Subject: Support vest for overhead work

Hello,

We fit ceilings, ducts and sprinkler pipes, and our people hold drills and impact wrenches above their heads for most of a shift. Their shoulders suffer. We want an overhead arm support exoskeleton vest that takes the weight of arm and tool off the shoulders and passes it to the hips. We expect to need 300 a year.

Each arm needs up to 5 kg (49 N) of support, both overhead and at shoulder height. The wearer must be able to change the support by hand. With the arms hanging at rest it should push with no more than 15 N. The vest must last a full shift on sites where nothing can be charged, and survive 500,000 arm lifts.

One size should fit people from 1.60 to 1.85 m tall, with hips of 900 to 1,050 mm and upper arms of 300 to 360 mm, measured over work clothes. They must be able to bend and turn. The vest may weigh 3 kg at most. Anything stiff that runs up the wearer's back or sides, leaving aside what follows the arm, may be no more than 110 mm front to back and 80 mm across, because we work between studs and pipes.

People put it on and take it off alone. Nothing may fly up at a face while they do, nor slam if an arm slips out. Fingers must stay clear of moving parts. Our sites are dusty and the work is sweaty, so the pads must come off by hand for washing.

This is a mid-priced product: we compare offers, but not on price alone. You would build it in a general workshop with machining, sheet work and a sewing room, and with the usual outside suppliers for castings, mouldings, printed parts, springs, tube, webbing and surface treatment.

Regards

# The design

**What the arm asks for**

The support is 49 N at the upper arm. With a lever 206 mm long and the push coming up from the hip, 49 N upward takes a slanting push of 54 N when the arm is level. That is about 9.8 N m at the shoulder (54 N × 182 mm), and about 7.8 N m at 110°. The torque must all but vanish when the arm hangs.

**1. Springs, not motors.** A motor would have to hold that torque all day. At only 10 W lost per arm, two arms use 160 Wh in eight hours. That is about 1 kg of battery out of a 3 kg vest, with nowhere to charge them. Springs need no supply, so there are no wires, boards or sensors.

**2. Two uprights, each on a ball at the hip.** A single mast up the spine would be bent sideways by about 10 N m when one arm is loaded (49 N × 200 mm). An upright that stands on a ball passes only a push along the line from hip to cuff. The ball stands 30 mm off the belt, so the belt feels 63 N × 30 mm = 1.9 N m. An 84 × 54 mm aluminium plate spreads this behind the belt's stiffener. The 15.9 mm stainless ball runs in an acetal socket. Elastic tethers only keep the uprights near the back.

**3. A tension spring that pulls on a short tail.** A torsion spring at the shoulder, sized for 7.8 N m at 98° and slack at 170°, would push with 16 N m at 20° (7.8 × 150/72). That is strongest exactly where the arm rests. Instead, a steel rope pulls a 33 mm tail on the lever. Near the hanging position the rope runs almost through the hinge, so the pull has hardly any leverage: at 35° the cuff gets about 10 N. The hinge has two stub axles, which leave the middle free for the rope.

**4. The spring beside the upright.** In one line, the stem (106 mm inside the upright at the lowest setting) and the spring drive (295 mm) need 401 mm, and the hinge is only 350 mm up. So the drive lies in its own tube, 37 mm behind the load-bearing one.

- The spring has 3.8 mm wire, a 25.2 mm mean diameter and 19 working coils, which gives 7 N/mm.
- It stretches 60.8 mm, so it pulls with 425 N. Shear stress is 8 × 425 × 25.2 / (π × 3.8³) × 1.23 = 610 MPa. The wire is shot-peened for life.
- That pull, 37 mm off axis, bends the upright with 15.7 N m at most. A 32 × 30 mm carbon tube has a section modulus of 732 mm³, so it sees 21 MPa in bending. It weighs 42 g, against 71 g in aluminium.

**5. Force set by a knob.** An M6 screw moves the spring's lower end by 18 mm in 18 turns. At 90° the torque goes from about 4.7 to 7.6 N m. A thrust bearing carries the pull and an O-ring stops creep. At weak settings the spring goes slack before the lever is fully up, so the rope's pin has a 14 mm slot to run down and the rope stays straight.

**6. Height set by a clamped stem.** From hip to shoulder is roughly 0.29 of stature, so 250 mm of stature needs 72 mm. The stem slides 80 mm. An M4 screw at about 1.9 kN grips its wall on two faces. At a friction of 0.15 that holds about 570 N, against a push of 63 N.

**Keeping 13 J away from the face**

**7. A bolt, not just a dead centre.** Below 25° the rope passes the hinge's centre and holds the lever folded, but only with 1 N m: 5 N at the cuff frees it. So a 7.9 mm stainless bolt rises in front of a toe on the hub. If 120 N lifts a locked cuff, the bolt sees 120 × 206/43 = 575 N. Its slide must be pressed in and pushed at the same time.

**8. A damper inside the spring.** The stretched spring holds ½ × 7 × 60.8² = 12.9 J. An oil damper slows an empty lever, but only to 3 to 3.6 m/s. I estimate that 0.6 J reaches the rubber bumper, still to be tested. A stretch-knit hood covers the hinge.

**9. Lever and cuff.** The cuff's centre lies 69 mm beside the bar, so 49 N twists the level bar with 3.4 N m. With the arm right up, 63 N runs along the bar and bends it flatwise with 4.3 N m, which is worse: a 22 × 4.9 mm bar of 7075 then sees about 50 MPa, and a nominal 85 MPa beside the 8 mm pivot hole, or about 140 MPa at the hole's edge with a notch factor of 1.6. The cuff is an open cradle of glass-filled nylon with a strapped pad.

**How the pieces are made at 300 vests a year**

- Milled or turned aluminium: foot blocks, forks, hubs, bars, knobs, nuts, plugs. At 600 of most pieces, these need jigs but no dies. Hubs are milled with open slots and through holes.
- Acetal, milled or turned: sockets and pistons, which slide against metal.
- Stainless, turned: ball studs, axles, pins, lock bolts.
- Sintered PA12: tube bridges and the lock's bed, slide and bezel. Moulded, each of the four would need a mould of its own for 600 a year.
- Stems and spring tubes: 6063 tube, turned or sawn, then slotted. Backing plates: laser-cut from 5052 sheet and rolled to the hip.
- Moulded: only the cuff shells, with two mould halves along the arm, 0.75° of draft and one slide for the insert's hole.
- Cloth is laser-cut and foam die-cut, both flat; webbing is hot-cut. Belt, yoke and pads are sewn flat.
- Bought: carbon tubes, springs, dampers, ropes with swaged eyes, hinge bushes, thrust bearings, buckles, adjusters, tapes, screws.

**Order of assembly**

1. Sew belt, pads, harness and sleeves.
2. Bolt the hip sockets through the belt to their backing plates; seat the ball studs and screw on the keepers.
3. Slide the stem into the foot block, hang the clamp nut on its guide screw, and fit the clamp screw.
4. Fit thrust bearing, O-ring, knob, bolt and collar nut.
5. Bond fork, bridge, lock bed and both tubes.
6. On the bench, join damper, spring, nut, plug, piston and rope. Lower this cartridge into its tube and fit the pointer screw.
7. Fit lock, bumper, lever and axles. Pin the rope to the tail with the lever fully up and the knob run out, where the spring is slack.
8. Pull on the sleeve and hood, fit the bezel and then the cuff.
9. Screw the uprights onto the ball studs, press in the belt pad and thread on the harness.

For washing, the belt and cuff pads peel off hook tape. The back pad peels off the tethers and is unthreaded from two straps. The spring's ends are locked with epoxy, so spring, nut, plug and damper are replaced together.

**Check against the brief**

- 5 kg per arm overhead: to be measured. The strongest setting gives at least 49 N upward at the cuff from 120° to 170° at every height, but friction and the weight of lever and cuff still come off that. At 120° only 1 to 3 N is to spare for them, so the new tail and spring must add some here too.
- 5 kg at shoulder height: missed. At 90° the push is 41 to 43 N, of which about 38 N acts upward. A stronger spring alone would push harder still overhead, where it already gives up to 63 N. So tail and spring have to be laid out anew for 7.6 × 49/38 = 9.8 N m at 90°, plus what friction and the weight of lever and cuff take, with the hanging arm still under 15 N.
- Support changed by hand: met, over 18 mm. At the weakest setting it ends at about 146°, and at the middle one at about 161°.
- 15 N with arms hanging: met at the 35° drawn, with about 10 N. At 40° it is 14 N and from about 42° too much, so the angle at which wearers' arms hang must be measured before the new tail is laid out.
- Full shift without charging: met.
- 500,000 lifts: to be tested, the spring and rope above all.
- Stature 1.60 to 1.85 m: to be tested on wearers. The 80 mm of travel covers the 72 mm of difference. Changing it needs a hex key.
- Hips and arms: to be tested on wearers. The straps are laid out for hips of 830 to 1,130 mm and arms of 270 to 400 mm.
- Bending and turning: to be tested. Leaning inward, the upright meets the belt's soft edge at 15° to 18°, and at only 7° at the lowest height setting. If that hinders short wearers, the belt's edge has to be cut lower there.
- 3 kg: to be weighed, with second damper, filler and new spring fitted. The budget is 2.3 kg; my cautious estimate is about 2.6 kg.
- 110 × 80 mm beside the back: met facing straight ahead, about 93 × 70 mm over the hood. Missed with the upright swivelled out to 70°, where its stiff parts measure about 84 mm across: the lock, with its lug on the fork, must become 4 mm slimmer from front to back.
- Nothing flies up when donning: met by the lock if the wearer sets it, missed if not. Near the folded position the rope hardly moves the damper, however stiff it is, so a second one has to act on the lever itself and let it rise gently even with the bolt left open. That takes some support off quick lifts, and room for it at the hinge is still to be found. A slipped arm: missed, as the cuff still flies up at over 3 m/s; the second damper has to slow it over the whole lift.
- Fingers: missed in part. The hood covers the hinge, but a lever that folds against the upright can still pinch a finger. A soft filler has to close that gap down to the lock's button, and there the folded lever has to stand clear of a finger.
- Putting it on alone: to be tested. Both buckles are in front.
- Dust and sweat: to be tested. The spring tubes have open slots, which need a cover, and only grease keeps rust off the springs.
- Pads off by hand: met.
- 300 a year at a middle price: not costed. The cuff mould is the main tooling risk at 600 shells a year.

**Not yet in the model below**

- Second damper, on the lever itself: must be in before release.
- Filler under the lever, and finger room at the lock's button: no release without them.
- New tail and spring: no release either, as shoulder height is half the job.
- Slimmer lock, and a cover for the spring tubes' slots: also before release.

design.py (build123d, millimetres) builds the pieces and their assembly, and ends with product, the parts list, where each made piece names the folder of its shop programs. Its other words: bodies: what moves as one, the first standing still; joins: how the copies of a body hold; joints: a tree, each at 0 in the pose drawn; stops: copies that meet at the end of a range; loops: pins that close a linkage; couples: gears, screws, belts and cables; springs: their two ends; order: each copy with the way it comes from, and how far; show: about six seconds of the product at work; stands: false if it is held, hung or bolted down; slings: cloth or cord fast to two bodies; limbs: a latch, tab or flap that bends as part of its piece; yearly: how many are made in a year; spec: the ratings, loads, sizes and flows of such a product; drives: what moves each axis; tools: tool points with their payload. Part 1 of 3:

FILE: design.py
"""Overhead arm support vest: two sprung levers on uprights carry the arms' weight down to a hip belt."""

import functools
import math
from bisect import bisect
from itertools import accumulate

from build123d import *


# ---------------------------------------------------------------- pose, as worn (x forward, y to the wearer's left)
RIGHT, LEFT = -1, 1
SIDES = (RIGHT, LEFT)
HIP_Z = 43  # the hip balls, above the lowest strap end
HIP_TURN = {RIGHT: (13, 6, -42), LEFT: (-6, -3, 50)}  # roll, pitch and swivel of each upright
FOOT_Z = {RIGHT: 60, LEFT: 90}  # height setting: the foot block above the ball
LIFT = {RIGHT: 125, LEFT: 35}  # the lever, from hanging along the upright
CUFF_TILT = {RIGHT: 12, LEFT: -10}
POINTER_Z = 77  # force setting

# ---------------------------------------------------------------- hip joint (origin: the ball's centre; x away from the belt)
STAND_OFF, SHELF_W, SHELF_T = 30, 36, 11
SEAT_D, BALL_D, NECK_D, NECK_R = 16, 15.9, 6, 1  # ball and seat
HIP_TILT, HIP_LEAN = (-31, 9), {RIGHT: (-30, 9), LEFT: (-7, 33)}
SWIVEL_OUT, SWIVEL_IN = 70, 50  # from straight ahead
FLANGE_T, FLANGE_TOP, FLANGE_EDGE, FLANGE_HOLE, FLANGE_WASHER = 6, 16, 2, 4.5, 0.8
FLANGE_HOLES = [(y, 9) for y in (-11, 11)]
KEEPER_D, KEEPER_T, KEEPER_RIM, KEEPER_MOUTH = 33, 4.5, 3, 18.4
KEEPER_SCREWS, KEEPER_CIRCLE, KEEPER_HOLE, KEEPER_SINK = 3, 12.5, 3.4, 3.2
BACKING_W, BACKING_H, BACKING_T, BACKING_Z, BACKING_CORNER = 84, 54, 1.5, 14, 14  # spreads the socket's 1.9 N m to 0.05 MPa on the pad
STUD_FLARE, STUD_COLLAR, COLLAR_D, COLLAR_FLATS = 13.5, 16, 12, 10
STUD_THREAD, STUD_RELIEF, STUD_END = 8, (6.2, 2.5), 32
STEM_Z, STEM_D, STEM_BORE, STEM_L, STEM_SLOT = 20, 27.9, 26, 135, 4.2
PLUG_HEAD, PLUG_L, PLUG_D = 3, 13, 25.7
FOOT_LOW, FOOT_HIGH = 52, 132  # travel of the height setting
SLUG_D, SLUG_BORE, SLUG_L = 25.6, 14.5, 17

# ---------------------------------------------------------------- upright (origin: under the foot block, on the stem's axis)
HINGE_Z, SPRING_X = 350, -37
TUBE_D, TUBE_BORE, SPRING_BORE, SOCKET_D = 32, 30, 30.4, 32.2
CLOCK_D, CLOCK_L, CLOCK_Z, CLOCK_HOLE, CLOCK_NOTCH = 3, 6, 9, 3.05, 3.1  # the dowel that turns the spring tube's scale outward
BOSS_R, WAIST_R, GUIDE_D = 18.5, 9, 28
GUIDE_H, FOOT_H, FLOOR_T, CUP_H, LEAD_IN = 21, 38, 6, 22, 0.4
CLAMP_Z, CLAMP_PITCH, CLAMP_SEAT, CLAMP_HOLE, CLAMP_SPOT = 10.5, 9, 17.5, 4.2, 8
SPRING_TUBE_TOP, BRIDGE_H, BRIDGE_SLIT, EAR_W, EAR_T, EAR_H, EAR_GAP = HINGE_Z - 54, 14, 2, 14, 3, 6, 0.15
POST_X, POST_Z, POST_W, POST_T, POST_NECK, POST_HEAD = -30, HINGE_Z - 30, 10, 8, (4, 1.2), (8, 1.5)  # where the sleeve is buttoned on
POINTER_LOW, POINTER_HIGH, POINTER_SLOT, POINTER_SLOT_FROM = 68, 86, 7.4, 57
POINTER_REACH, POINTER_SEAT, POINTER_THREAD = 17.1, 11, (6, 13)  # from the spring's axis to each end of the pointer screw and to the flat under its head, and its thread
DOG_D, DOG_L, DOG_SLOT = 4.6, 3, 5  # its point runs in a second slot, in the tube's far wall; the centres of both slots' upper ends are level within 0.05
TICKS, TICK_ANGLE, TICK_W, TICK_DEPTH = 7, 28, 1, 0.25
KNOB_D, KNOB_H, FLUTES, FLUTE_D, FLUTE_CIRCLE = 34, 11, 16, 5, 18.3
KNOB_WEB, HEX_AF, HEX_RELIEF, HEX_CORNERS, KNOB_HOLLOW = 6.5, 10.1, 2.5, 4.8, (22, 5, 8)
THRUST_D, THRUST_T, THRUST_SEAT, KNOB_GAP = 12, 4.5, 12.1, 1.6  # F6-12M thrust ball bearing
FRICTION_CORD = 1.8  # O-ring round that bearing, squeezed 11% in the knob's gap, so that the setting can't creep
PRELOAD_L, PRELOAD_HOLE, PRELOAD_PITCH, COLLAR_Z, COLLAR_H = 55, 6.1, 1, FLOOR_T + 0.1, 5.2
NUT_H, NUT_SEAT, NUT_RELIEF = 9, 8.5, 21
BARREL_D, BARREL_BORE, BARREL_THREAD = 11, 6.5, 14
BARREL_END = COLLAR_Z + COLLAR_H - POINTER_LOW  # it lands on the collar nut at the strongest setting
SPRING_D, WIRE, SPRING_PITCH, COILS, END_COILS = 25.2, 3.8, 5, 19, 2.5  # mean diameter; 7 N/mm, 30 to 425 N and 45 to 610 MPa at the strongest setting
FREE = (COILS + 2 * END_COILS) * SPRING_PITCH + WIRE  # the spring's free length
CREST_D, GROOVE_L, GROOVE_TIP, GROOVE_ANGLE, HOLLOW_D, HOLLOW_L = 24, 15, 2.2, 60, 17, 12  # the spring's plain ends are screwed onto these
# The damper lets an empty lever up at 3 to 3.6 m/s, and onto its bumper with 0.6 J at most of the spring's 13; at 90 degrees a second it takes 15 N off the rope, and none on the way down.
DAMPER_D, DAMPER_L, DAMPER_SEAT, ROD_D, ROD_L, ROD_THREAD = 12, 100, 12.2, 4, 110, 10
PIN_D, PIN_SHANK, PIN_LAND, PIN_GAP = 6, 5.95, 2, 0.3  # the hole, shank and far seat of a shoulder pin, and the air under its head
PIN_HEAD, PIN_KEY, PIN_THREAD, PIN_RELIEF = (7, 2.5), (3, 2.5), (4, 4), (3, 1)
PISTON_D, PISTON_BORE, PISTON_H = 30, 18, 14
OVERRUN = 14  # at weaker settings the spring is free before the lever is right up; the piston's pin then runs on down a slot in the plug, and the rope stays straight
CLEVIS_D, CLEVIS_HOLE, CLEVIS_FLOOR, CLEVIS_SEAT = 17.8, 6.1, -7.3 - OVERRUN, -13 - OVERRUN  # the spring plug
DOWEL_L, DOWEL_HOLE = 28, 5.95
ROPE_L, ROPE_D, EYE_D, EYE_T, SHANK_D, SHANK_L = 105, 2.5, 13, 5.6, 5.4, 18
EYE_BORE, BUSH_D, BUSH_L, BUSH_BORE = 8, 7.9, 5.8, 6.1

# ---------------------------------------------------------------- shoulder (origin: on the hinge; the lever lies along x)
FORK_W, FORK_GAP, FORK_R, FORK_FLOOR, FORK_SEAT, FORK_FACE = 34, 22.2, 12, -48, -59, 10
FORK_SPIGOT, FORK_SPIGOT_L, FORK_LEAD, FORK_HOLLOW, FORK_HOLLOW_L, FORK_WINDOW = 29.8, 25, 0.8, 27, 33, ((0, -20), 12)
HUB_W, HUB_R, HUB_SLOT, HUB_FILLET = 20, 12, 6, 3.5
HUB_WINDOWS = [((-1, 17), 14), ((-15.5, 16), 9), ((-26, 11), 8)]
BEARING_D, BEARING_BORE, BEARING_W, BEARING_FLANGE, BEARING_TIGHT = 12, 10, 7, (18, 1), 0.04  # flanged PTFE-lined bush to ISO 3547
BEARING_BEND = 1  # the radius under its flange to ISO 3547-1, which the chamfer of its seat clears
# The torque peaks at 7.8 N m and 98 degrees at the strongest setting, at 4.7 at the weakest, and dies away with the spring's stretch before lever and upright come into line.
# So the push from hip ball to cuff levels off overhead: 49 N at 105 degrees, 58 at most up to 160, and 63 on the bumper.
TAIL, TAIL_ANGLE, TAIL_R = 33, 124, 7
LIFT_LOW, LIFT_HIGH = 20, 170  # under 25 the rope is past centre, and keeps the lever on its bumper while the lock is worked
BUMPER_D, BUMPER_BORE, BUMPER_L, BUMPER_X, LUG_L = 18, 6.4, 21, 32, 8  # a lever that is let go puts under 2 kN on it, and 210 MPa on its pin
AXLE_FLANGE, AXLE_HOLE, AXLE_D, AXLE_BORE = (23, 1.2), 10, 9.97, 7.5
AXLE_SCREWS, AXLE_SCREW_HOLE = [(0, -8.5), (0, 8.5)], 3.2
LEVER, BAR_H, BAR_T, BAR_Z, BAR_EDGE = 206, 22, 4.9, 14, 1.2
BAND_X, BAND_W = 72, 12
WEB_X, BAR_X, NOSE_X, NOSE_STEP, BAR_SLOT, BAR_HOLES, BAR_HOLE_D = 10, 16, 47, 4, 5, (23, 38), 5.1

# ---------------------------------------------------------------- stow lock, on the upright's front (origin: on the hinge; z runs up the upright)
# 120 N on the cuff of a locked lever is 575 N on the bolt: 80 MPa in it, 25 on its flat, 45 in its guide and 60 in the hub's toe.
LOCK_X, LOCK_Y, LOCK_HOLE, LOCK_LUG_R, LOCK_LUG_FILLET = 21.5, 9, 8, 6, 4.5  # the bolt stands beside the lever's bar, in a lug of the fork
LOCK_D, LOCK_L, LOCK_TIP, LOCK_STROKE = 7.9, 29, FORK_FLOOR - 1, 9
LOCK_FACE, LOCK_FLAT, LOCK_ROOT_R, LOCK_LAP = 19.5, 6.5, 3, 9  # the flat that the toe bears on, and the one that the slide is screwed to
TOE_FROM, TOE_BACK, TOE_KNEE, TOE_TIP, TOE_ROOT, LOCK_PLAY = 36, 13, -40, -45.5, -36.5, 1  # it lies flat on the bolt when the lever is that many degrees off its bumper
SLIDE_X, SLIDE_T, SLIDE_W, SLIDE_TAB, SLIDE_FLARE, SLIDE_HOLE, SLIDE_PLAY = 20.5, 3, 18, 7, 12, 3.2, 0.3
BUTTON_Z, BUTTON, BUTTON_TOP, BUTTON_GROOVE, TOOTH_L, TOOTH_TOP, TOOTH_RISE = -142, 14, 29, 1.2, 4, 28.2, 0.4
CATCH_BEND = 3.3  # 10 N on the button bend the slide by those degrees, which frees its teeth
RAIL_TOP = 26.5  # the rails beside the button are drawn 0.2 into the bezel, on which the slide's spring presses them
BED_W, BED_T, BED_PAD, BEZEL_BOSS, BEZEL_PILOT = 12, 1.3, (-102, -92), 7, 2.3
BEZEL_SCREWS, BEZEL_W, BEZEL_T, BEZEL_END, BEZEL_SPOT, BEZEL_SINK = (-98, -157), 26, 2.5, 6, 6, 1

# ---------------------------------------------------------------- cuff (origin: on the arm's axis, which is x; the lever is at -y)
CUFF_R, CUFF_L, CUFF_CORNER, CUFF_FROM, CUFF_WRAP = 53, 86, 14, 32, 336
SHELL_T, SHELL_L, SHELL_FROM, SHELL_TO, SHELL_FLANK, DRAFT = 3.6, 56, 148, 290, 23, 0.75
PIVOT_FACE, PIVOT_L, PIVOT_H, PIVOT_WALL, PIVOT_BOSS, LUG_H, LUG_X, CUFF_SWING = 66.5, 34, 35, 2.8, 13, 4.5, 12, 20
PIVOT_HOLE, PIVOT_D, PIVOT_BORE, PIVOT_HEAD, PIVOT_BUSH_L = 8, 7.92, 5.1, (16, 2), 5.1
INSERT_D, INSERT_L, INSERT_DRAFT, INSERT_TIGHT = 6.4, 9.5, 0.05, 0.08  # the cored hole of an M5 heat-set insert, whose knurls of 7.1 melt into its wall
CUFF_STRAP_W, CUFF_STRAP_FROM, CUFF_STRAP_Y, CUFF_STRAP_Z, CUFF_STRAP_R, CUFF_STRAP_TAIL = 60, -18, 78, 20, 10, 17
CUFF_STRAP_BACK, CUFF_STRAP_OFF, CUFF_STRAP_DROOP = 8, 270, 48  # the strap lies toward the shoulder, and its spare hangs off the shell
BIGHT_ANGLE, BIGHT_R, CUFF_STRAP_TO = 150, 4, 375  # that spare lets the cuff out from 270 to 400 in girth
HOOK_TAPE_W, HOOK_TAPE_T, HOOK_TAPE_FROM, HOOK_TAPE_WRAP, END_TAPE_WRAP, LOOP_TAPE_W, LOOP_TAPE_T = 50, 1, 234, 52, 30, 50, 0.5
MESHED = HOOK_TAPE_T + LOOP_TAPE_T
SHELL_R, PAD_TAPE_W = CUFF_R + MESHED, 38  # hook and loop tape holds the pad in the shell

# ---------------------------------------------------------------- pads and covers
# A fold is (x, y, skew, angle, radius) in the flat; a corner of an edge is (x, y, radius).
CLOTH, WEBBING, STIFFENER, TAPE, TAPE_LIP, TAPE_BEAD = 1, 1.5, 2, 0.5, 5, 2.4
BELT_FOAM, YOKE_FOAM, CUFF_FOAM = 8, 6, 8
WING_HOOK_AT, BELT_HOOK_Z, BELT_HOOK_L, BELT_HOOK_T, VELOUR = 215, 25, 30, 2, 0.5  # hook tapes at the spine and on the wings hold the belt's pad by its velour back
BELT_X, BELT_LEGS = -132, [(17, -45, 112), (44, -65, 85)]  # from the spine: (flat, turn, radius)
BELT_EDGE = [(0, -15, 0), (70, -15, 200), (160, -27, 200), (238, -15, 45), (265, 24, 40), (265, 65, 16), (208, 68, 100), (142, 48, 100), (84, 48, 60), (44, 70, 60), (0, 70, 0)]  # its top dips behind the uprights
WELT_W, WING_SEAM_AT, WING_SEAM_H = 5, (198, 21), 72
DART_AT, DART_SLANT, DART_L = (1, 25), 19, 44
YOKE_AT, YOKE_LEAN = (-134, 0, HIP_Z + 307), 3
YOKE_FOLDS = [(154, 50, 23, -30, 40), (223, 80, 8, -64, 60), (316, 105, 23, -55, 90), (564, 145, 60, -42, 60)]
YOKE_EDGE = [(0, 0, 0), (0, 52, 16), (100, 63, 150), (156, 83, 200), (330, 173, 300), (395, 221, 150), (445, 289, 14), (479, 262, 14), (422, 180, 150), (351, 130, 300), (208, 50, 150), (181, 24, 60), (155, 13, 12), (155, 0, 0)]
PATCH_AT, PATCH_ANGLE, PATCH_L, PATCH_W, PATCH_T = (177, 61), 23, 24, 44, 0.5
SLEEVE_W, SLEEVE_T, SLEEVE_R, SLEEVE_LOW, SLEEVE_TOP, SLEEVE_SEAM_X, SLEEVE_LAP = 83, 48, 21, -1, HINGE_Z - 25, -14, 10
SLEEVE_CLOTH, SLEEVE_RISE, KEY_HOLE, SCREW_HOLE, BUTTONHOLE = 0.5, 13, 4, 3, 11  # its back rises under the tether's tab; a hole for the key lies over the clamp screw
SLEEVE_BACK = SPRING_X - BOSS_R - SLEEVE_CLOTH
SLEEVE_FRONT = SLEEVE_BACK + SLEEVE_W
WINDOW_LOW, WINDOW_HIGH, WINDOW_W, WINDOW_R, WINDOW_HEM = 46, 107, 34, 3, 3
NOTCH = ((14, 0), (16.5, 21), (16.5, 36), (5, 46))  # half width and depth of the slit that the folded lever lies in
# A hood's row: (x, z) of its back and of its front about the hinge, half its thickness at each, and its corner radius. The raised one lies in wrinkles.
HOOD_HALF, HOOD_R = 27.5, 23
SKIRT = (HOOD_HALF, HOOD_HALF, HOOD_R)
HOOD_ROWS = {
    RIGHT: [((SLEEVE_BACK, -70), (29, -45), *SKIRT), ((SLEEVE_BACK, -52), (29, -34), *SKIRT), ((SLEEVE_BACK, -37), (29, -24), *SKIRT),
            ((SLEEVE_BACK, -24), (24, -18), HOOD_HALF, 25, HOOD_R), ((SLEEVE_BACK, -11), (27, -12), HOOD_HALF, 29, HOOD_R), ((-53, 1), (22, -6), 25, 23.5, 21),
            ((-47, 12), (26, -1), 26, 28, 22), ((-39, 25), (24, 4), 23, 22.5, 20), ((-28, 40), (30, 8), 25, 26, 21), ((-10, 53), (31, 14), 21, 19, 18),
            ((10, 60), (39, 19), 20, 20, 17), ((28, 66), (48, 29), 15, 15, 13), ((44, 68), (59, 44), 9, 9, 8), ((58, 76), (72, 53), 8, 8, 7), ((72, 86), (86, 63), 8, 8, 7)],
    LEFT: [((SLEEVE_BACK, z), (29, z), *SKIRT) for z in (-92, -68, -44, -24)]
    + [((SLEEVE_BACK, -8), (31, -8), 31, 31, 24), ((-52, 8), (33, 8), 34, 34, 27), ((-43, 22), (31, 22), 29, 29, 25), ((-28, 36), (24, 36), 20, 20, 17),
       ((-11, 47), (18, 47), 10, 10, 9), ((-2, 52), (13, 52), 4, 4, 3)]}
SPOUT_ROWS = [((x, up), (x, low), half, half, half - 2) for x, low, up, half in ((4, -20, 27, 16), (24, -30, 36, 19), (44, -25, 36, 18), (60, -6, 33, 14), (75, 0.5, 27, 8), (88, 1, 27, 7), (101, 1, 27, 7))]  # along the left lever
HOOD_HEMS = {RIGHT: (16, -34, 68), LEFT: (-27, -61, 78)}  # their slant, and where they lie under and before the hinge
HOOD_PANEL = [(127, 0, 0), (122, 52, 40), (150, 99, 2), (124, 124, 2), (45, 140, 70), (-20, 85, 70), (0, 0, 0)]  # 235 over the back for the folded lever, 105 up the front for the raised one
HOOD_SEAM = 10
TIP_HEM, TIP_HEM_T = 10, 0.4  # the turned hem at the hood's tip, and how far it stands proud

# ---------------------------------------------------------------- webbing
STRAP_W, WAIST_W, TETHER_W = 20, 38, 30
LOOP_R, LOOP_ANGLE, LOOP_TAIL, BAR_D, LOCK_PITCH = 2.4, 186, 20, 3.2, 13
REAR_SPARE, CHEST_SPARE = 65, 40  # tails that let the straps out for the largest wearer
WAIST_AHEAD, WAIST_BACK, KEEPER_AT = 3, 30, 3  # the waist straps' tails run on to the front and back under a keeper; they let the belt out from 830 to 1130 in girth
BUCKLE = {STRAP_W: (44, 9), WAIST_W: (64, 12)}  # between its bars, and its thickness
WAIST_Z, TAB_LAP, TAB_OUT, WAIST_X, WAIST_BEND = 38, 28, 8, 110, (40, 70, 50)
REAR_Y, REAR_LAP, REAR_L, REAR_TWIST, REAR_KNEE, REAR_END = 38, 34, 100, 5, 112, 38
SHOULDER_TAB = (439, 246, 52, 62)  # where it starts on the shoulder strap, its heading, its length
SIDE_LEAD, SIDE_WAY, SIDE_KNEE = 33, [(18, 156, 201), (-35, 145, 148), (-84, 116, 114), (-117, 74, 99)], 45
BACK_X, BACK_Z, BACK_LOCK_Y, BACK_TURN, BACK_SKEW, BACK_TAIL = -127, HIP_Z + 97, -21, 27, 42, 144
TETHER_X, TETHER_LAP, TETHER_OFF, TETHER_HOOK_W, YOKE_LOOP_L = 96, 40, 3, 25, 100  # both end under the back pad in a hook tape, on a loop tape across the spine
TETHER_Z, TETHER_TAB = -22, (-16, 12)
TETHER_WAY = {RIGHT: (-4, 33, (-102, -120, 395), 2), LEFT: (5, 27, (-139, 96, 413), 14)}  # its rise and run under the pad, a point on its way, slant on the hood
CHEST_AT, CHEST_LAP = (402, 190), 45

FAR = 2000
UP = (Align.CENTER, Align.CENTER, Align.MIN)
DOWN = (Align.CENTER, Align.CENTER, Align.MAX)
PAD_T, YOKE_T, CUFF_T = VELOUR + BELT_FOAM + CLOTH, 2 * CLOTH + YOKE_FOAM, 2 * CLOTH + CUFF_FOAM
PAD_TOP = -CLOTH - STIFFENER - BELT_HOOK_T


def polar(radius, angle):
    return Vector(radius, 0).rotate(Axis.Z, angle)


def mirrored(place):
    """The same piece on the other side of the XZ plane; it must be symmetric about its own."""
    plane = Plane(place)
    return Plane(*(Vector(v.X, -v.Y, v.Z) for v in (plane.origin, plane.x_dir, plane.z_dir))).location


def rims(piece, d):
    """The circles of that diameter, from the lowest up."""
    return piece.edges().filter_by(GeomType.CIRCLE).filter_by(lambda e: abs(2 * e.radius - d) < 0.01).sort_by(Axis.Z)


def turned(profile):
    """A round piece about z, from (radius, z) corners."""
    with BuildPart() as piece:
        with BuildSketch(Plane.XZ):
            Polygon(*profile, align=None)
        revolve(axis=Axis.Z)
    return piece.part


# ================================================================ draping: a flat pattern, rolled at each of its folds
def fold_start(fold):
    """Where the fold begins in the flat, with x across it, and its length."""
    x, y, skew, angle, radius = fold
    arc = math.radians(abs(angle)) * radius
    return Pos(x, y) * Rot(0, 0, skew) * Pos(-arc / 2, 0), arc


def curled(fold, run):
    """How the cloth has moved after that much of the fold."""
    start, arc = fold_start(fold)
    up = math.copysign(fold[4], fold[3])
    return start * Pos(0, 0, up) * Rot(0, -fold[3] * run / arc, 0) * Pos(-run, 0, -up) * start.inverse()


def laid(folds, x, y=0):
    """Where a point of the flat comes to lie, with the cloth's own axes there."""
    place = Location()
    for fold in folds:
        start, arc = fold_start(fold)
        run = (start.inverse() * Pos(x, y)).position.X
        if run <= 0:
            break
        place = place * curled(fold, min(run, arc))
    return place * Pos(x, y)


def turns(legs, start=0):
    """Square folds from (flat before, angle, radius), and where the last one ends."""
    folds = []
    for flat, angle, radius in legs:
        arc = math.radians(abs(angle)) * radius
        folds.append((start + flat + arc / 2, 0, 0, angle, radius))
        start += flat + arc
    return folds, start


def rolled(face, up, low, thick):
    """A face that lies about x = 0, rolled round an axis along y at height up."""
    radius, box = up - low, face.bounding_box()
    reach = max(box.max.X, -box.min.X) / abs(up) + 0.1
    arc = Edge.make_three_point_arc(*[(radius * math.sin(t), box.min.Y - 1, up - radius * math.cos(t)) for t in (-reach, 0, reach)])
    shadow = []
    for edge in face.outer_wire().edges():
        points = [Vector(radius * math.sin(p.X / up), p.Y, up) for p in edge.positions([k / 8 for k in range(9)])]
        square = edge.geom_type == GeomType.LINE and min(abs((edge % 0).X), abs((edge % 0).Y)) < 1e-6
        shadow.append(Edge.make_line(points[0], points[-1]) if square else Edge.make_spline(points))
    skin = Face.extrude(arc, (0, box.size.Y + 2, 0)) & Solid.extrude(Face(Wire(shadow)), (0, 0, -2 * radius))
    return Solid.thicken(skin.faces()[0], thick, normal_override=(0, 0, 1))


def drape(pattern, folds, low, thick):
    """The layer from low to low + thick over a flat pattern."""
    def between(start, a, b):
        strip = start * Face(Wire.make_polygon([(a, -FAR), (b, -FAR), (b, FAR), (a, FAR)]))
        return [part for face in rest if (common := face & strip) for part in common.faces()]

    def flat(faces):
        return [place * Solid.extrude(Pos(0, 0, low) * face, (0, 0, thick)) for face in faces]

    place, rest, parts = Location(), pattern.faces(), []
    for fold in folds:
        start, arc = fold_start(fold)
        parts += flat(between(start, -FAR, 0))
        steps = math.ceil(abs(fold[3]) / 66)
        for k in range(steps):
            run = arc * (k + 0.5) / steps
            middle = start * Pos(run, 0)
            for face in between(start, arc * k / steps, arc * (k + 1) / steps):
                parts.append(place * curled(fold, run) * middle * rolled(middle.inverse() * face, math.copysign(fold[4], fold[3]), low, thick))
        rest = between(start, arc, FAR)
        place = place * curled(fold, arc)
    parts += flat(rest)
    return parts[0].fuse(*parts[1:], tol=1e-3)


def layer(pattern, folds, low, thick, about=None):
    """One layer of a pad or strap; with about, the pattern is one half of it."""
    with BuildPart() as piece:
        add(drape(pattern, folds, low, thick))
        if about:
            mirror(about=about)
    return piece.part


def binding(edge, folds, thick, top=0):
    """Tape folded round the edge of a pad that thick, which lies on the edge's left."""
    half, outer = thick / 2, thick / 2 + TAPE
    crown = max(outer - 1.4, 0.7 * outer)
    with BuildLine() as section:
        Spline((-outer, -TAPE_LIP), (-outer, -1), (-crown, TAPE_BEAD - 1), (0, TAPE_BEAD), (crown, TAPE_BEAD - 1), (outer, -1), (outer, -TAPE_LIP), tangents=((0, 1), (0, -1)))
        Polyline((outer, -TAPE_LIP), (half, -TAPE_LIP), (half, 0), (-half, 0), (-half, -TAPE_LIP), (-outer, -TAPE_LIP))
    lengths, rings = math.ceil(edge.length / 50), []
    for k in range(10 * lengths + 1):
        along = k / (10 * lengths)
        at = edge @ along
        rings.append(laid(folds, at.X, at.Y) * Plane((0, 0, top - half), x_dir=(0, 0, 1), z_dir=edge % along).location * section.wire())
    lofts = [Solid.make_loft(rings[10 * k:10 * k + 11]) for k in range(lengths)]
    return Solid(Shell([Face(rings[0]), *(face for loft in lofts for face in loft.faces() if len(face.edges()) == 4), Face(rings[-1])])).fix()


def edge_line(corners):
    with BuildLine() as line:
        FilletPolyline([c[:2] for c in corners], radius=[c[2] for c in corners[1:-1]])
    return line.wire()


def half_pattern(corners):
    with BuildSketch() as pattern:
        with BuildLine():
            add(edge_line(corners))
            Line(corners[-1][:2], corners[0][:2])
        make_face()
    return pattern.sketch


# ================================================================ webbing: a way is (place, folds, length)
def route(points, normal, radius, tails=(0, 0), lead=()):
    """Straight webbing laid through points; an end with a tail is looped round a bar. lead."""
    def back(tail):
        return LOOP_ANGLE if tail <= LOOP_TAIL else 180

    points, normal = [Vector(p) for p in points], Vector(normal)
    ways = [(b - a).normalized() for a, b in zip(points, points[1:])]
    normal = (normal - ways[0] * normal.dot(ways[0])).normalized()
    folds, length = turns([*lead, (tails[0], back(tails[0]), LOOP_R)] if tails[0] else lead)
    place = Plane(points[0], x_dir=ways[0], z_dir=normal).location * laid(folds, length).inverse()
    for a, b, way, onward in zip(points, points[1:], ways, ways[1:]):
        across = normal.cross(onward - way).cross(normal).normalized()
        across *= math.copysign(1, across.dot(way))
        skew = math.atan2(normal.cross(way).dot(across), way.dot(across))
        angle = math.atan2(onward.dot(normal), onward.dot(across))
        saved = radius * (2 * math.tan(abs(angle) / 2) - abs(angle)) / math.cos(skew)
        length += (b - a).length - saved
        folds.append((length + saved / 2, 0, round(math.degrees(skew), 3), math.degrees(angle), radius))
        normal = normal * math.cos(angle) - across * math.sin(angle)
    length += (points[-1] - points[-2]).length
    loop, length = turns([(0, back(tails[1]), LOOP_R)] if tails[1] else [], length)
    return place, folds + loop, length + tails[1]


def strap_pattern(way, width):
    with BuildSketch() as pattern:
        Rectangle(way[2], width, align=(Align.MIN, Align.CENTER))
    return pattern.sketch


def strap(way, width):
    return layer(strap_pattern(way, width), way[1], -WEBBING / 2, WEBBING)


def end_bar(way):
    """The bar that the strap's far end is looped round."""
    return way[0] * laid(way[1][:-1], fold_start(way[1][-1])[0].position.X) * Pos(0, 0, LOOP_R)


def from_lock(lock, run=0):
    """A point of the line on which the second strap leaves an adjuster."""
    return (lock * Pos(LOCK_PITCH + run, 0, -LOOP_R)).position


def outward(place):
    return Plane(place).z_dir


# ================================================================ where things lie
(BELT_HALF, BELT_WING), WING_R = turns(BELT_LEGS), BELT_LEGS[1][2]
BELT_FOLDS = [(-x, *rest) for x, *rest in BELT_HALF[::-1]] + BELT_HALF
BELT_AT = Plane((BELT_X, 0, HIP_Z), x_dir=(0, -1, 0), z_dir=(-1, 0, 0)).location * laid(BELT_FOLDS, 0).inverse()
BELT_SEAT = turns(BELT_LEGS[:1])[1] + BELT_LEGS[1][0] / 2  # the flat that a hip socket is bolted to
YOKE = Plane(YOKE_AT, x_dir=(0, 0, 1), z_dir=(-1, 0, 0)).location * Rot(0, YOKE_LEAN, 0)


def above_hip(point):
    return Vector(point) + Vector(0, 0, HIP_Z)


def on_belt(along, up=0, out=0):
    """along: from the spine toward the wearer's right."""
    return BELT_AT * laid(BELT_FOLDS, along, up) * Pos(0, 0, out)


def on_yoke(x, y, out=0):
    """On the left half."""
    return YOKE * laid(YOKE_FOLDS, x, y) * Pos(0, 0, out)


HIP = {s: Plane(on_belt(-s * BELT_SEAT, 0, STAND_OFF).position, x_dir=outward(on_belt(-s * BELT_SEAT)), z_dir=(0, 0, 1)).location for s in SIDES}
STEM = {s: Pos(HIP[s].position) * Rot(*HIP_TURN[s]) for s in SIDES}
UPRIGHT = {s: STEM[s] * Pos(0, 0, FOOT_Z[s]) for s in SIDES}
OUT = {RIGHT: Location(), LEFT: Rot(0, 0, 180)}  # turns a piece's -y side outward
SPRING_AXIS = {s: UPRIGHT[s] * Pos(SPRING_X, 0, 0) for s in SIDES}
HINGE = {s: UPRIGHT[s] * Pos(0, 0, HINGE_Z) for s in SIDES}
ARM = {s: HINGE[s] * Rot(0, 90 - LIFT[s], 0) for s in SIDES}
PIVOT = {s: ARM[s] * Pos(LEVER, 0, BAR_Z) * Rot(0, -CUFF_TILT[s], 0) * OUT[s] for s in SIDES}
CUFF = {s: PIVOT[s] * Pos(0, PIVOT_FACE + PIVOT_BUSH_L / 2, 0) for s in SIDES}
TAIL_AT = polar(TAIL, TAIL_ANGLE)
BUMPER_LOW = Vector(BUMPER_X, BAR_Z - BAR_H / 2 - BUMPER_D / 2)  # seen from the folded lever
BUMPER_AT = BUMPER_LOW.rotate(Axis.Z, LIFT_LOW - 90)
ALONG_Y = Rot(90, 0, 0)  # turns a piece's +z to -y


def tail_at(lift):
    return TAIL_AT.rotate(Axis.Z, lift - 90)


def piston_z(lift):
    return HINGE_Z + tail_at(lift).Y - math.sqrt(ROPE_L ** 2 - (tail_at(lift).X - SPRING_X) ** 2)


def spring_length(side):
    return piston_z(LIFT[side]) + CLEVIS_SEAT - POINTER_Z - NUT_SEAT


def rope_at(side):
    slant = math.degrees(math.asin((tail_at(LIFT[side]).X - SPRING_X) / ROPE_L))
    return SPRING_AXIS[side] * Pos(0, 0, piston_z(LIFT[side])) * Rot(0, slant, 0)


def round_cuff(angle, radius):
    """On the cuff, with x round the arm and z outward."""
    return Rot(angle, 0, 0) * Plane((0, radius, 0), x_dir=(0, 0, 1), z_dir=(0, 1, 0)).location


def waist_tab():
    radius = WING_R + WEBBING / 2 + TAPE / 2
    folds, length = turns([(2, -TAB_LAP, radius), (TAB_OUT, LOOP_ANGLE, LOOP_R)])
    start = BELT_WING - math.radians(TAB_LAP) * WING_R
    return on_belt(start, WAIST_Z, WEBBING / 2 + TAPE / 2) * Pos(-2, 0), folds, length + LOOP_TAIL


def waist_strap():
    lock, (lead, knee, radius) = end_bar(waist_tab()), WAIST_BEND
    points = [from_lock(lock), from_lock(lock, lead), *[(WAIST_X, -y, HIP_Z + WAIST_Z) for y in (knee, BUCKLE[WAIST_W][0] / 2)]]
    first, second = route(points, outward(lock), radius / 2)[1]
    (start, arc), (onward, _), over = fold_start(first), fold_start(second), radius / 2 + 2 * LOOP_R
    tail = [(WAIST_BACK, second[3], over + 2 * LOOP_R), (WAIST_AHEAD, -180, LOOP_R), (WAIST_AHEAD, -second[3], over), (onward.position.X - start.position.X - arc, -first[3], over)]
    return route(points, outward(lock), radius / 2, (start.position.X, LOOP_TAIL - 6), tail)


def rear_upper():
    loop, length = turns([(REAR_L, LOOP_ANGLE, LOOP_R)])
    return YOKE * Pos(REAR_LAP, -REAR_Y, -YOKE_T - WEBBING) * Rot(REAR_TWIST, 0, 180), loop, length + LOOP_TAIL


def rear_lower():
    lock = end_bar(rear_upper())
    belt = [(lock.inverse() * on_belt(REAR_Y - STRAP_W / 2, up, WEBBING / 2 + TAPE / 2)).position for up in (REAR_KNEE, REAR_END)]
    return route([from_lock(lock), *((lock * Pos(p.X, 0, p.Z)).position for p in belt)], outward(lock), 100, (REAR_SPARE, 0))


def shoulder_tab():
    x, y, heading, length = SHOULDER_TAB
    folds, length = turns([(length, LOOP_ANGLE, LOOP_R)])
    return on_yoke(x, y, WEBBING / 2 + TAPE / 2) * Rot(0, 0, heading), folds, length + LOOP_TAIL


def side_strap(side):
    """From the adjuster on the chest, under the arm, to the small of the back. The left one ends in a hanging tail."""
    lock = end_bar(shoulder_tab())
    points = [from_lock(lock), from_lock(lock, SIDE_LEAD), *map(above_hip, SIDE_WAY), Vector(BACK_X, SIDE_KNEE, BACK_Z)]
    points, normal = [Vector(p.X, side * p.Y, p.Z) for p in points], outward(lock if side == LEFT else mirrored(lock))
    if side == RIGHT:
        return route([*points, (BACK_X, BACK_LOCK_Y, BACK_Z)], normal, 30, (LOOP_TAIL, LOOP_TAIL))
    place, folds, length = route([*points, (BACK_X, 0, BACK_Z)], normal, 30, (LOOP_TAIL, 0))
    short = (place * laid(folds, length)).position.Y - from_lock(end_bar(side_strap(RIGHT))).Y
    loop, length = turns([(short, 180, LOOP_R)], length)
    return place, [*folds, *loop, (length + BACK_TURN + LOOP_R, 0, BACK_SKEW, -180, LOOP_R)], length + BACK_TURN + BACK_TAIL


def laid_tether(side, lead):
    rise, out, middle, slant = TETHER_WAY[side]
    free = YOKE * Pos(TETHER_X, 2 * side, -YOKE_T - MESHED - WEBBING / 2) * Rot(0, 0, side * (90 - rise)) * laid(*turns(lead))
    tab = HINGE[side] * Pos(SLEEVE_BACK - CLOTH - WEBBING / 2, 0, TETHER_Z) * Rot(side * slant, 0, 0)
    points = [free.position, (free * Pos(out, 0)).position, above_hip(middle), *((tab * Pos(0, side * y, 0)).position for y in TETHER_TAB)]
    return route(points, outward(free), 10, lead=lead)


def tether(side):
    """Woven elastic, cut to one length: just taut behind the raised arm, and with its slack in a pleat under the pad behind the hanging one.
    Its tab is box-stitched through the hood onto the sleeve while both lie flat; its other end peels off the back pad."""
    def pleated(pleat):
        return laid_tether(LEFT, [(TETHER_LAP + pleat, -180, LOOP_R), (pleat, 180, LOOP_R)])

    taut = laid_tether(RIGHT, [(TETHER_LAP, -TETHER_OFF, 100)])
    return taut if side == RIGHT else pleated((taut[2] - pleated(0)[2]) / 2)


def chest_strap():
    start = on_yoke(*CHEST_AT, WEBBING / 2 + TAPE / 2)
    normal = outward(start)
    way = (normal * normal.Y - Vector(0, 1, 0)).normalized()
    knee = start.position + way * CHEST_LAP
    return route([start.position, knee, (knee.X, BUCKLE[STRAP_W][0] / 2, knee.Z)], normal, 40, (0, CHEST_SPARE))


CUFF_STRAP_ROOT = CUFF_R + TAPE / 2 + WEBBING / 2


def cuff_strap():
    """Sewn to the cover; it goes over the arm and the lever's end onto the shell's hook tape, hangs in a bight, and ends on the hook tape on its own root."""
    top, under = CUFF_STRAP_ROOT, SHELL_R + SHELL_T + MESHED + WEBBING / 2
    corner, over = Vector(CUFF_STRAP_Y - CUFF_STRAP_R, CUFF_STRAP_Z), top + WEBBING + HOOK_TAPE_T + LOOP_TAPE_T
    lean = [math.degrees(math.atan2(corner.Y, corner.X) + math.acos((r - CUFF_STRAP_R) / corner.length)) for r in (top, under)]
    span = [math.sqrt(corner.length ** 2 - (r - CUFF_STRAP_R) ** 2) for r in (top, under)]
    place = round_cuff(CUFF_STRAP_FROM, top) * Pos(-2, 0)
    legs = [(2, CUFF_STRAP_FROM + lean[0] - 180, top), (span[0], -lean[0], CUFF_STRAP_R), (2 * CUFF_STRAP_Z, -lean[1], CUFF_STRAP_R),
            (span[1], 180 + lean[1] - CUFF_STRAP_OFF, under), (2, CUFF_STRAP_DROOP, CUFF_STRAP_R), (CUFF_STRAP_TAIL, -BIGHT_ANGLE, BIGHT_R)]
    back = Plane(place * laid(*turns(legs)) * Pos(0, 0, CUFF_STRAP_R))
    ahead = -back.origin.dot(back.x_dir)
    run = ahead - math.sqrt(ahead ** 2 - back.origin.length ** 2 + (over + CUFF_STRAP_R) ** 2 + 2 ** 2)
    knee = back.origin + back.x_dir * run
    meet = math.degrees(math.atan2(knee.Z, knee.Y) + math.atan(2 / (over + CUFF_STRAP_R))) % 360
    folds, length = turns([*legs, (run, CUFF_STRAP_OFF - CUFF_STRAP_DROOP + BIGHT_ANGLE - meet, CUFF_STRAP_R), (2, meet - CUFF_STRAP_TO, over)])
    return place, folds, length + 2


# ================================================================ belt
def belt_pattern(holes, inset):
    """holes: for the sockets' studs."""
    with BuildSketch() as pattern:
        add(half_pattern(BELT_EDGE))
        mirror(about=Plane.YZ)
        if inset:
            offset(amount=-inset)
        if holes:
            with Locations(*[(s * BELT_SEAT + y, z) for s in SIDES for y, z in FLANGE_HOLES]):
                Circle(FLANGE_HOLE / 2, mode=Mode.SUBTRACT)
    return pattern.sketch


# The stiffener ends inside the binding, so that the edge which the uprights can meet is soft.
# Velour, foam and lining are bound into a pad of their own, which peels out of the belt to be washed.
BELT_LAYERS = {"cover": ((True, 0), -CLOTH, CLOTH), "stiffener": ((True, TAPE_LIP + 1), -CLOTH - STIFFENER, STIFFENER), "velour": ((False, 0), PAD_TOP - VELOUR, VELOUR),
               "foam": ((False, 0), PAD_TOP - PAD_T + CLOTH, BELT_FOAM), "lining": ((False, 0), PAD_TOP - PAD_T, CLOTH)}


def belt_layer(name):
    cut, low, thick = BELT_LAYERS[name]
    return layer(belt_pattern(*cut), BELT_FOLDS, low, thick)


def make_belt_cover():
    return belt_layer("cover")


def make_belt_stiffener():
    return belt_layer("stiffener")


def make_belt_velour():
    return belt_layer("velour")


def make_belt_foam():
    return belt_layer("foam")


def make_belt_lining():
    return belt_layer("lining")


def belt_rim():
    half, low = BELT_EDGE[1:-1], BELT_EDGE[0][1]
    return edge_line([(0.5, low, 0), *half, *[(-x, y, r) for x, y, r in half[::-1]], (-0.5, low, 0)])


def make_belt_binding():
    return binding(belt_rim(), BELT_FOLDS, CLOTH)


def make_pad_binding():
    return binding(belt_rim(), BELT_FOLDS, PAD_T, PAD_TOP)


def curved_tape(radius, wrap, width=HOOK_TAPE_W, thick=HOOK_TAPE_T):
    """Hook or loop tape round the x axis, from y on."""
    with BuildPart() as piece:
        with BuildSketch(Plane.XY):
            with Locations((0, radius)):
                Rectangle(width, thick, align=(Align.CENTER, Align.MIN))
        revolve(axis=Axis.X, revolution_arc=wrap)
    return piece.part


def make_back_hook_tape():
    with BuildPart() as piece:
        Box(BELT_HOOK_L, HOOK_TAPE_W, BELT_HOOK_T, align=UP)
    return piece.part


def make_wing_hook_tape():
    return curved_tape(WING_R + PAD_TOP, math.degrees(BELT_HOOK_L / WING_R), thick=BELT_HOOK_T)


def make_waist_tab():
    return strap(waist_tab(), WAIST_W)


def make_waist_strap():
    return strap(waist_strap(), WAIST_W)


def band(high, thick, corner):
    """An elastic band along x, round a section of that size."""
    with BuildPart() as piece:
        with BuildSketch(Plane.YZ):
            RectangleRounded(high + 2 * WEBBING, thick + 2 * WEBBING, corner + WEBBING)
            RectangleRounded(high, thick, corner, mode=Mode.SUBTRACT)
        extrude(amount=BAND_W)
    return piece.part


def make_tail_keeper():
    """Holds the waist strap's folded tail."""
    return band(WAIST_W + 1, 4 * LOOP_R + WEBBING, 0.5)


def welt_pattern(length):
    with BuildSketch() as pattern:
        Rectangle(WELT_W, length)
    return pattern.sketch


def welt(length):
    """A strip of cloth, topstitched over a seam."""
    with BuildPart() as piece:
        extrude(welt_pattern(length), amount=TAPE)
    return piece.part


def make_wing_seam():
    return welt(WING_SEAM_H)


BACKING_LOW, BACKING_FLAT, BACKING_R = -CLOTH - STIFFENER - BACKING_T, BELT_LEGS[1][0] / 2, BELT_LEGS[1][2]
BACKING_FOLDS = [(0, (BACKING_FLAT + BACKING_W / 2 + 1) / 2, 90, -math.degrees((BACKING_W / 2 + 1 - BACKING_FLAT) / BACKING_R), BACKING_R)]


def backing_pattern():
    """One half; x is up, and z = 0 is the belt's outside."""
    with BuildSketch() as pattern:
        with Locations((BACKING_Z, 0)):
            Rectangle(BACKING_H, BACKING_W / 2, align=(Align.CENTER, Align.MIN))
        fillet(pattern.vertices().group_by(Axis.Y)[-1], BACKING_CORNER)
    return pattern.sketch


def make_backing_plate():
    """Lies between the stiffener and the pad, with its wings rolled to the hip. The socket's studs are clinched into it, flush with its inner face."""
    with BuildPart() as piece:
        add(layer(backing_pattern(), BACKING_FOLDS, BACKING_LOW, BACKING_T, about=Plane.XZ))
        with Locations(*[(z, y) for y, z in FLANGE_HOLES]):
            Cylinder(4 / 2, -BACKING_LOW, align=DOWN, mode=Mode.SUBTRACT)
    return piece.part


# ================================================================ harness
YOKE_LAYERS = {"cover": (-CLOTH, CLOTH), "foam": (CLOTH - YOKE_T, YOKE_FOAM), "lining": (-YOKE_T, CLOTH)}


def yoke_layer(name):
    """Back pad and both shoulder straps, cut in one."""
    return layer(half_pattern(YOKE_EDGE), YOKE_FOLDS, *YOKE_LAYERS[name], about=Plane.XZ)


def make_yoke_cover():
    return yoke_layer("cover")


def make_yoke_foam():
    return yoke_layer("foam")


def make_yoke_lining():
    return yoke_layer("lining")


def make_yoke_binding():
    with BuildPart() as piece:
        add(binding(edge_line(YOKE_EDGE[::-1]), YOKE_FOLDS, YOKE_T))
        mirror(about=Plane.XZ)
    return piece.part


def patch_pattern():
    with BuildSketch() as pattern:
        RectangleRounded(PATCH_L, PATCH_W, 1)
    return pattern.sketch


def make_reflective_patch():
    with BuildPart() as piece:
        extrude(patch_pattern(), amount=PATCH_T)
    return piece.part


def make_yoke_seam():
    return welt(PATCH_W)


def make_yoke_loop_tape():
    with BuildPart() as piece:
        Box(LOOP_TAPE_W, YOKE_LOOP_L, LOOP_TAPE_T, align=DOWN)
    return piece.part


def make_tether_hook_tape():
    """Holds about 80 N in shear, where the elastic pulls with 30 at most."""
    with BuildPart() as piece:
        Box(TETHER_LAP, TETHER_HOOK_W, HOOK_TAPE_T, align=UP)
    return piece.part


def make_upper_rear_strap():
    return strap(rear_upper(), STRAP_W)


def make_lower_rear_strap():
    return strap(rear_lower(), STRAP_W)


def make_shoulder_tab():
    return strap(shoulder_tab(), STRAP_W)


def make_right_side_strap():
    return strap(side_strap(RIGHT), STRAP_W)


def make_left_side_strap():
    return strap(side_strap(LEFT), STRAP_W)


def make_right_tether():
    return strap(tether(RIGHT), TETHER_W)


def make_left_tether():
    return strap(tether(LEFT), TETHER_W)


def make_chest_strap():
    return strap(chest_strap(), STRAP_W)


def make_adjuster(width):
    """Ladder lock: a bar for the fixed strap, a bar for the running one, and the lip that pinches its tail."""
    inside, rail = width + 1.5, 3
    with BuildPart() as piece:
        with BuildSketch(Plane.XZ.offset(inside / 2)):
            Polygon((-5, -3), (LOCK_PITCH + 5, -3), (LOCK_PITCH + 14, 2), (LOCK_PITCH + 14, 5.4), (LOCK_PITCH + 4, 5.4), (LOCK_PITCH - 3, 3.5), (-5, 3.5), align=None)
        extrude(amount=rail)
        fillet(piece.edges().filter_by(Axis.Y), 1.5)
        mirror(about=Plane.XZ)
        with Locations((0, 0, 0), (LOCK_PITCH, 0, 0)):
            Cylinder(BAR_D / 2, inside + rail, rotation=(90, 0, 0))
        with Locations((LOCK_PITCH + 8.5, 0, LOOP_R + WEBBING / 2)):
            Box(7, inside + rail, 2.1, align=UP)
    return piece.part


def make_buckle(width):
    """Side-release buckle, shut: a bar at each end, and the prongs in the windows of the housing."""
    (span, thick), wide = BUCKLE[width], width + 7.5
    with BuildPart() as piece:
        with BuildSketch():
            RectangleRounded(span - 10, wide + 4, 4)
            with Locations((0, wide / 2 + span / 4 - 4), (0, 4 - wide / 2 - span / 4)):
                Circle(span / 4, mode=Mode.SUBTRACT)
        extrude(amount=thick / 2, both=True)
        Box(span - 14, wide, thick - 3.6, mode=Mode.SUBTRACT)
        with BuildSketch():
            RectangleRounded(span + 8, wide, 3)
            with Locations((-span / 2 - 1, 0), (span / 2 + 1, 0)):
                Rectangle(11, width + 1.5, mode=Mode.SUBTRACT)
            with Locations((0, width / 4 + 1), (0, -width / 4 - 1)):
                Rectangle(span - 18, width / 2 - 1, mode=Mode.SUBTRACT)
        extrude(amount=2.5, both=True)
        with Locations((-span / 2, 0, 0), (span / 2, 0, 0)):
            Cylinder(BAR_D / 2, width + 4, rotation=(90, 0, 0))
    return piece.part


# ================================================================ hip joint and stem
def socket_outline():
    with BuildSketch() as outline:
        Circle(SHELF_W / 2)
        Rectangle(STAND_OFF, SHELF_W, align=(Align.MAX, Align.CENTER))
    return outline.sketch


KEEPER_HOLES = [polar(KEEPER_CIRCLE, 360 * k / KEEPER_SCREWS) for k in range(KEEPER_SCREWS)]


def make_hip_socket():
    with BuildPart() as piece:
        extrude(socket_outline(), amount=-SHELF_T)
        with Locations((-STAND_OFF, 0, 0)):
            Box(FLANGE_T, SHELF_W, FLANGE_TOP, align=(Align.MIN, Align.CENTER, Align.MIN))
        chamfer(piece.edges().filter_by(Axis.X).group_by(Axis.Z)[-1], FLANGE_EDGE)
        Sphere(SEAT_D / 2, mode=Mode.SUBTRACT)
        with Locations(Plane.YZ.offset(FLANGE_T - STAND_OFF)):
            with Locations(*FLANGE_HOLES):
                Hole(FLANGE_HOLE / 2, FLANGE_T)
        with Locations(*[Pos(at.X, at.Y, -SHELF_T) * Rot(180, 0, 0) for at in KEEPER_HOLES]):
            CounterBoreHole(KEEPER_HOLE / 2, 3, KEEPER_SINK, SHELF_T)
    return piece.part

def make_keeper():
    """Shuts the ball in; its rim stops the neck at 43 degrees."""
    with BuildPart() as piece:
        Cylinder(KEEPER_D / 2, KEEPER_T, align=UP)
        chamfer(piece.edges().filter_by(GeomType.CIRCLE).sort_by(Axis.Z)[-1], 0.8)
        Sphere(SEAT_D / 2, mode=Mode.SUBTRACT)
        with Locations((0, 0, KEEPER_RIM)):
            Cone(math.sqrt(SEAT_D ** 2 / 4 - KEEPER_RIM ** 2), KEEPER_MOUTH / 2, KEEPER_T - KEEPER_RIM, align=UP, mode=Mode.SUBTRACT)
        with Locations(*KEEPER_HOLES):
            Cylinder(3 / 2, KEEPER_T, align=UP, mode=Mode.SUBTRACT)
    return piece.part


def make_ball_stud():
    with BuildPart() as piece:
        add(turned([(0, 0), (NECK_D / 2, 0), (NECK_D / 2, STUD_FLARE), (COLLAR_D / 2, STUD_COLLAR), (COLLAR_D / 2, STEM_Z), (STUD_RELIEF[0] / 2, STEM_Z),
                    (STUD_RELIEF[0] / 2, STEM_Z + STUD_RELIEF[1]), (STUD_THREAD / 2, STEM_Z + STUD_RELIEF[1]), (STUD_THREAD / 2, STUD_END - 1), (STUD_THREAD / 2 - 1, STUD_END), (0, STUD_END)]))
        Sphere(BALL_D / 2)
        fillet(rims(piece, NECK_D)[0], NECK_R)
        with Locations((0, COLLAR_FLATS / 2 + 1, STEM_Z), (0, -COLLAR_FLATS / 2 - 1, STEM_Z)):
            Box(COLLAR_D, 2, STEM_Z - STUD_FLARE, align=DOWN, mode=Mode.SUBTRACT)
    return piece.part


def make_stem_plug():
    with BuildPart() as piece:
        Cylinder(STEM_D / 2, PLUG_HEAD, align=UP)
        Cylinder(PLUG_D / 2, PLUG_L, align=UP)
        ends = piece.edges().filter_by(GeomType.CIRCLE).sort_by(Axis.Z)
        chamfer([ends[0], ends[-1]], 0.8)
        Cylinder(STUD_THREAD / 2, PLUG_L, align=UP, mode=Mode.SUBTRACT)
    return piece.part


STEM_FROM = STEM_Z + PLUG_HEAD
CLAMP_HOLES = (CLAMP_Z - CLAMP_PITCH / 2, CLAMP_Z + CLAMP_PITCH / 2)
STEM_SLOT_ENDS = (FOOT_LOW + CLAMP_HOLES[0] - STEM_FROM + 0.1, FOOT_HIGH + CLAMP_HOLES[1] - STEM_FROM - 0.1)


def make_stem():
    with BuildPart() as piece:
        Cylinder(STEM_D / 2, STEM_L, align=UP)
        chamfer(rims(piece, STEM_D)[-1], 0.5)
        Cylinder(STEM_BORE / 2, STEM_L, align=UP, mode=Mode.SUBTRACT)
        with BuildSketch(Plane.XZ):
            with Locations((0, sum(STEM_SLOT_ENDS) / 2)):
                SlotCenterToCenter(STEM_SLOT_ENDS[1] - STEM_SLOT_ENDS[0], STEM_SLOT, rotation=90)
        extrude(amount=STEM_D, mode=Mode.SUBTRACT)
    return piece.part


def make_clamp_nut():
    """Hangs in the stem on the guide screw, which stays in it; the clamp screw draws it against the stem's wall, and that against the foot block."""
    with BuildPart() as piece:
        Cylinder(SLUG_D / 2, SLUG_L)
        chamfer(piece.edges().filter_by(GeomType.CIRCLE), 0.5)
        Cylinder(SLUG_BORE / 2, SLUG_L, mode=Mode.SUBTRACT)
        with Locations(*[Pos(0, 0, z - CLAMP_Z) * ALONG_Y for z in CLAMP_HOLES]):
            Cylinder(4 / 2, SLUG_D, align=UP, mode=Mode.SUBTRACT)
    return piece.part


# ================================================================ shoulder pins: each is screwed down on a seat, which lies in the far cheek where it crosses a slot
def pin_seat(slot):
    """How far beyond the slot's middle the pin's shoulder lies."""
    return slot / 2 + PIN_LAND


TAIL_PIN_L, STOP_PIN_L = (width / 2 + pin_seat(slot) + PIN_GAP for width, slot in ((HUB_W, HUB_SLOT), (FORK_W, FORK_GAP)))
DOG_Z = DOG_L - POINTER_REACH - POINTER_SEAT


def shoulder_pin(length):
    """z = 0 is its shoulder."""
    (head, high), (key, deep), (tip, long), (relief, wide), r = PIN_HEAD, PIN_KEY, PIN_THREAD, PIN_RELIEF, PIN_SHANK / 2
    top, end = length + high, -wide - long
    with BuildPart() as piece:
        add(turned([(0, top), (head / 2 - 0.4, top), (head / 2, top - 0.4), (head / 2, length), (r, length), (r, 0.2), (r - 0.2, 0), (relief / 2, 0), (relief / 2, -wide),
                    (tip / 2, -wide), (tip / 2, end + 0.4), (tip / 2 - 0.4, end), (0, end)]))
        with BuildSketch(Plane.XY.offset(top)):
            RegularPolygon(key / 2, 6, major_radius=False)
        extrude(amount=-deep, mode=Mode.SUBTRACT)
        with Locations((0, 0, top)):
            Cylinder(key / 2, deep + 1, align=DOWN, mode=Mode.SUBTRACT)
    return piece.part


def make_pointer_screw():
    """Goes right across the nut. At the weakest setting its head and its point meet the ends of their slots together, so that nut and damper stay square; z = 0 is the rim of the cone under its head."""
    (head, _), (key, deep), (d, long), r = PIN_HEAD, PIN_KEY, POINTER_THREAD, PIN_SHANK / 2
    top, end = POINTER_REACH - POINTER_SEAT, DOG_Z - DOG_L
    with BuildPart() as piece:
        add(turned([(0, top), (head / 2 - LEAD_IN, top), (head / 2, top - LEAD_IN), (head / 2, 0), (r, r - head / 2), (r, DOG_Z + long), (d / 2, DOG_Z + long),
                    (d / 2, DOG_Z + (d - DOG_D) / 2), (DOG_D / 2, DOG_Z), (DOG_D / 2, end + LEAD_IN), (DOG_D / 2 - LEAD_IN, end), (0, end)]))
        with BuildSketch(Plane.XY.offset(top)):
            RegularPolygon(key / 2, 6, major_radius=False)
        extrude(amount=-deep, mode=Mode.SUBTRACT)
        with Locations((0, 0, top)):
            Cylinder(key / 2, deep + 1, align=DOWN, mode=Mode.SUBTRACT)
    return piece.part


def make_tail_pin():
    return shoulder_pin(TAIL_PIN_L)


def make_stop_pin():
    return shoulder_pin(STOP_PIN_L)


# ================================================================ upright and spring drive
def twin_outline():
    """Two bosses, round the upright tube and the spring tube."""
    with BuildSketch() as outline:
        with Locations((0, 0), (SPRING_X, 0)):
            Circle(BOSS_R)
        rise = math.sqrt((BOSS_R + WAIST_R) ** 2 - SPRING_X ** 2 / 4)
        Polygon((0, 0), (SPRING_X / 2, rise), (SPRING_X, 0), (SPRING_X / 2, -rise), align=None)
        with Locations((SPRING_X / 2, rise), (SPRING_X / 2, -rise)):
            Circle(WAIST_R, mode=Mode.SUBTRACT)
    return outline.sketch


def make_foot_block():
    with BuildPart() as piece:
        extrude(twin_outline(), amount=CUP_H)
        Cylinder(BOSS_R, FOOT_H, align=UP)
        with Locations((0, 0, FOOT_H)):
            CounterBoreHole(GUIDE_D / 2, SOCKET_D / 2, FOOT_H - GUIDE_H, FOOT_H)
        with Locations((SPRING_X, 0, FLOOR_T)):
            Cylinder(SOCKET_D / 2, CUP_H, align=UP, mode=Mode.SUBTRACT)
            Cylinder(PRELOAD_HOLE / 2, FLOOR_T, align=DOWN, mode=Mode.SUBTRACT)
        chamfer([e for e in rims(piece, SOCKET_D) + rims(piece, GUIDE_D) if round(e.center().Z) in (0, CUP_H, FOOT_H)], LEAD_IN)
        with Locations(*[OUT[s] * Pos(0, -BOSS_R, z) * ALONG_Y for s in SIDES for z in CLAMP_HOLES]):  # one block serves both sides
            CounterBoreHole(CLAMP_HOLE / 2, CLAMP_SPOT / 2, BOSS_R - CLAMP_SEAT, BOSS_R)
        with Locations((SPRING_X, 0, CLOCK_Z)):
            Cylinder(CLOCK_HOLE / 2, 2 * BOSS_R + 1, rotation=(90, 0, 0), mode=Mode.SUBTRACT)
    return piece.part


def make_upright_tube():
    with BuildPart() as piece:
        with BuildSketch():
            Circle(TUBE_D / 2)
            Circle(TUBE_BORE / 2, mode=Mode.SUBTRACT)
        extrude(amount=HINGE_Z + FORK_SEAT - GUIDE_H)
    return piece.part


POINTER_ENDS = (POINTER_SLOT_FROM - FLOOR_T, POINTER_HIGH - FLOOR_T - (POINTER_SLOT - PIN_HEAD[0]) / 2)
NOTCH_END = CLOCK_Z - FLOOR_T + 0.5
TICK_Z = [POINTER_LOW - FLOOR_T + k * (POINTER_HIGH - POINTER_LOW) / (TICKS - 1) for k in range(TICKS)]


def make_spring_tube():
    with BuildPart() as piece:
        with BuildSketch():
            Circle(TUBE_D / 2)
            Circle(SPRING_BORE / 2, mode=Mode.SUBTRACT)
        extrude(amount=SPRING_TUBE_TOP - FLOOR_T)
        with BuildSketch(Plane.XZ):
            with Locations((0, sum(POINTER_ENDS) / 2)):
                SlotCenterToCenter(POINTER_ENDS[1] - POINTER_ENDS[0], POINTER_SLOT, rotation=90)
            SlotCenterToCenter(2 * NOTCH_END, CLOCK_NOTCH, rotation=90)
        extrude(amount=TUBE_D, mode=Mode.SUBTRACT)
        with BuildSketch(Plane.XZ):
            with Locations((0, sum(POINTER_ENDS) / 2)):
                SlotCenterToCenter(POINTER_ENDS[1] - POINTER_ENDS[0], DOG_SLOT, rotation=90)
        extrude(amount=-TUBE_D, mode=Mode.SUBTRACT)
        with Locations(*[Rot(0, 0, TICK_ANGLE) * Pos(0, TICK_DEPTH - (TUBE_D + TICK_W) / 2, z) for z in TICK_Z]):  # the force scale
            Cylinder(TICK_W / 2, 8, rotation=(0, 90, 0), mode=Mode.SUBTRACT)
    return piece.part


BRIDGE_Z = HINGE_Z + FORK_SEAT - BRIDGE_H
POST_Y = SLEEVE_T / 2 - SLEEVE_CLOTH
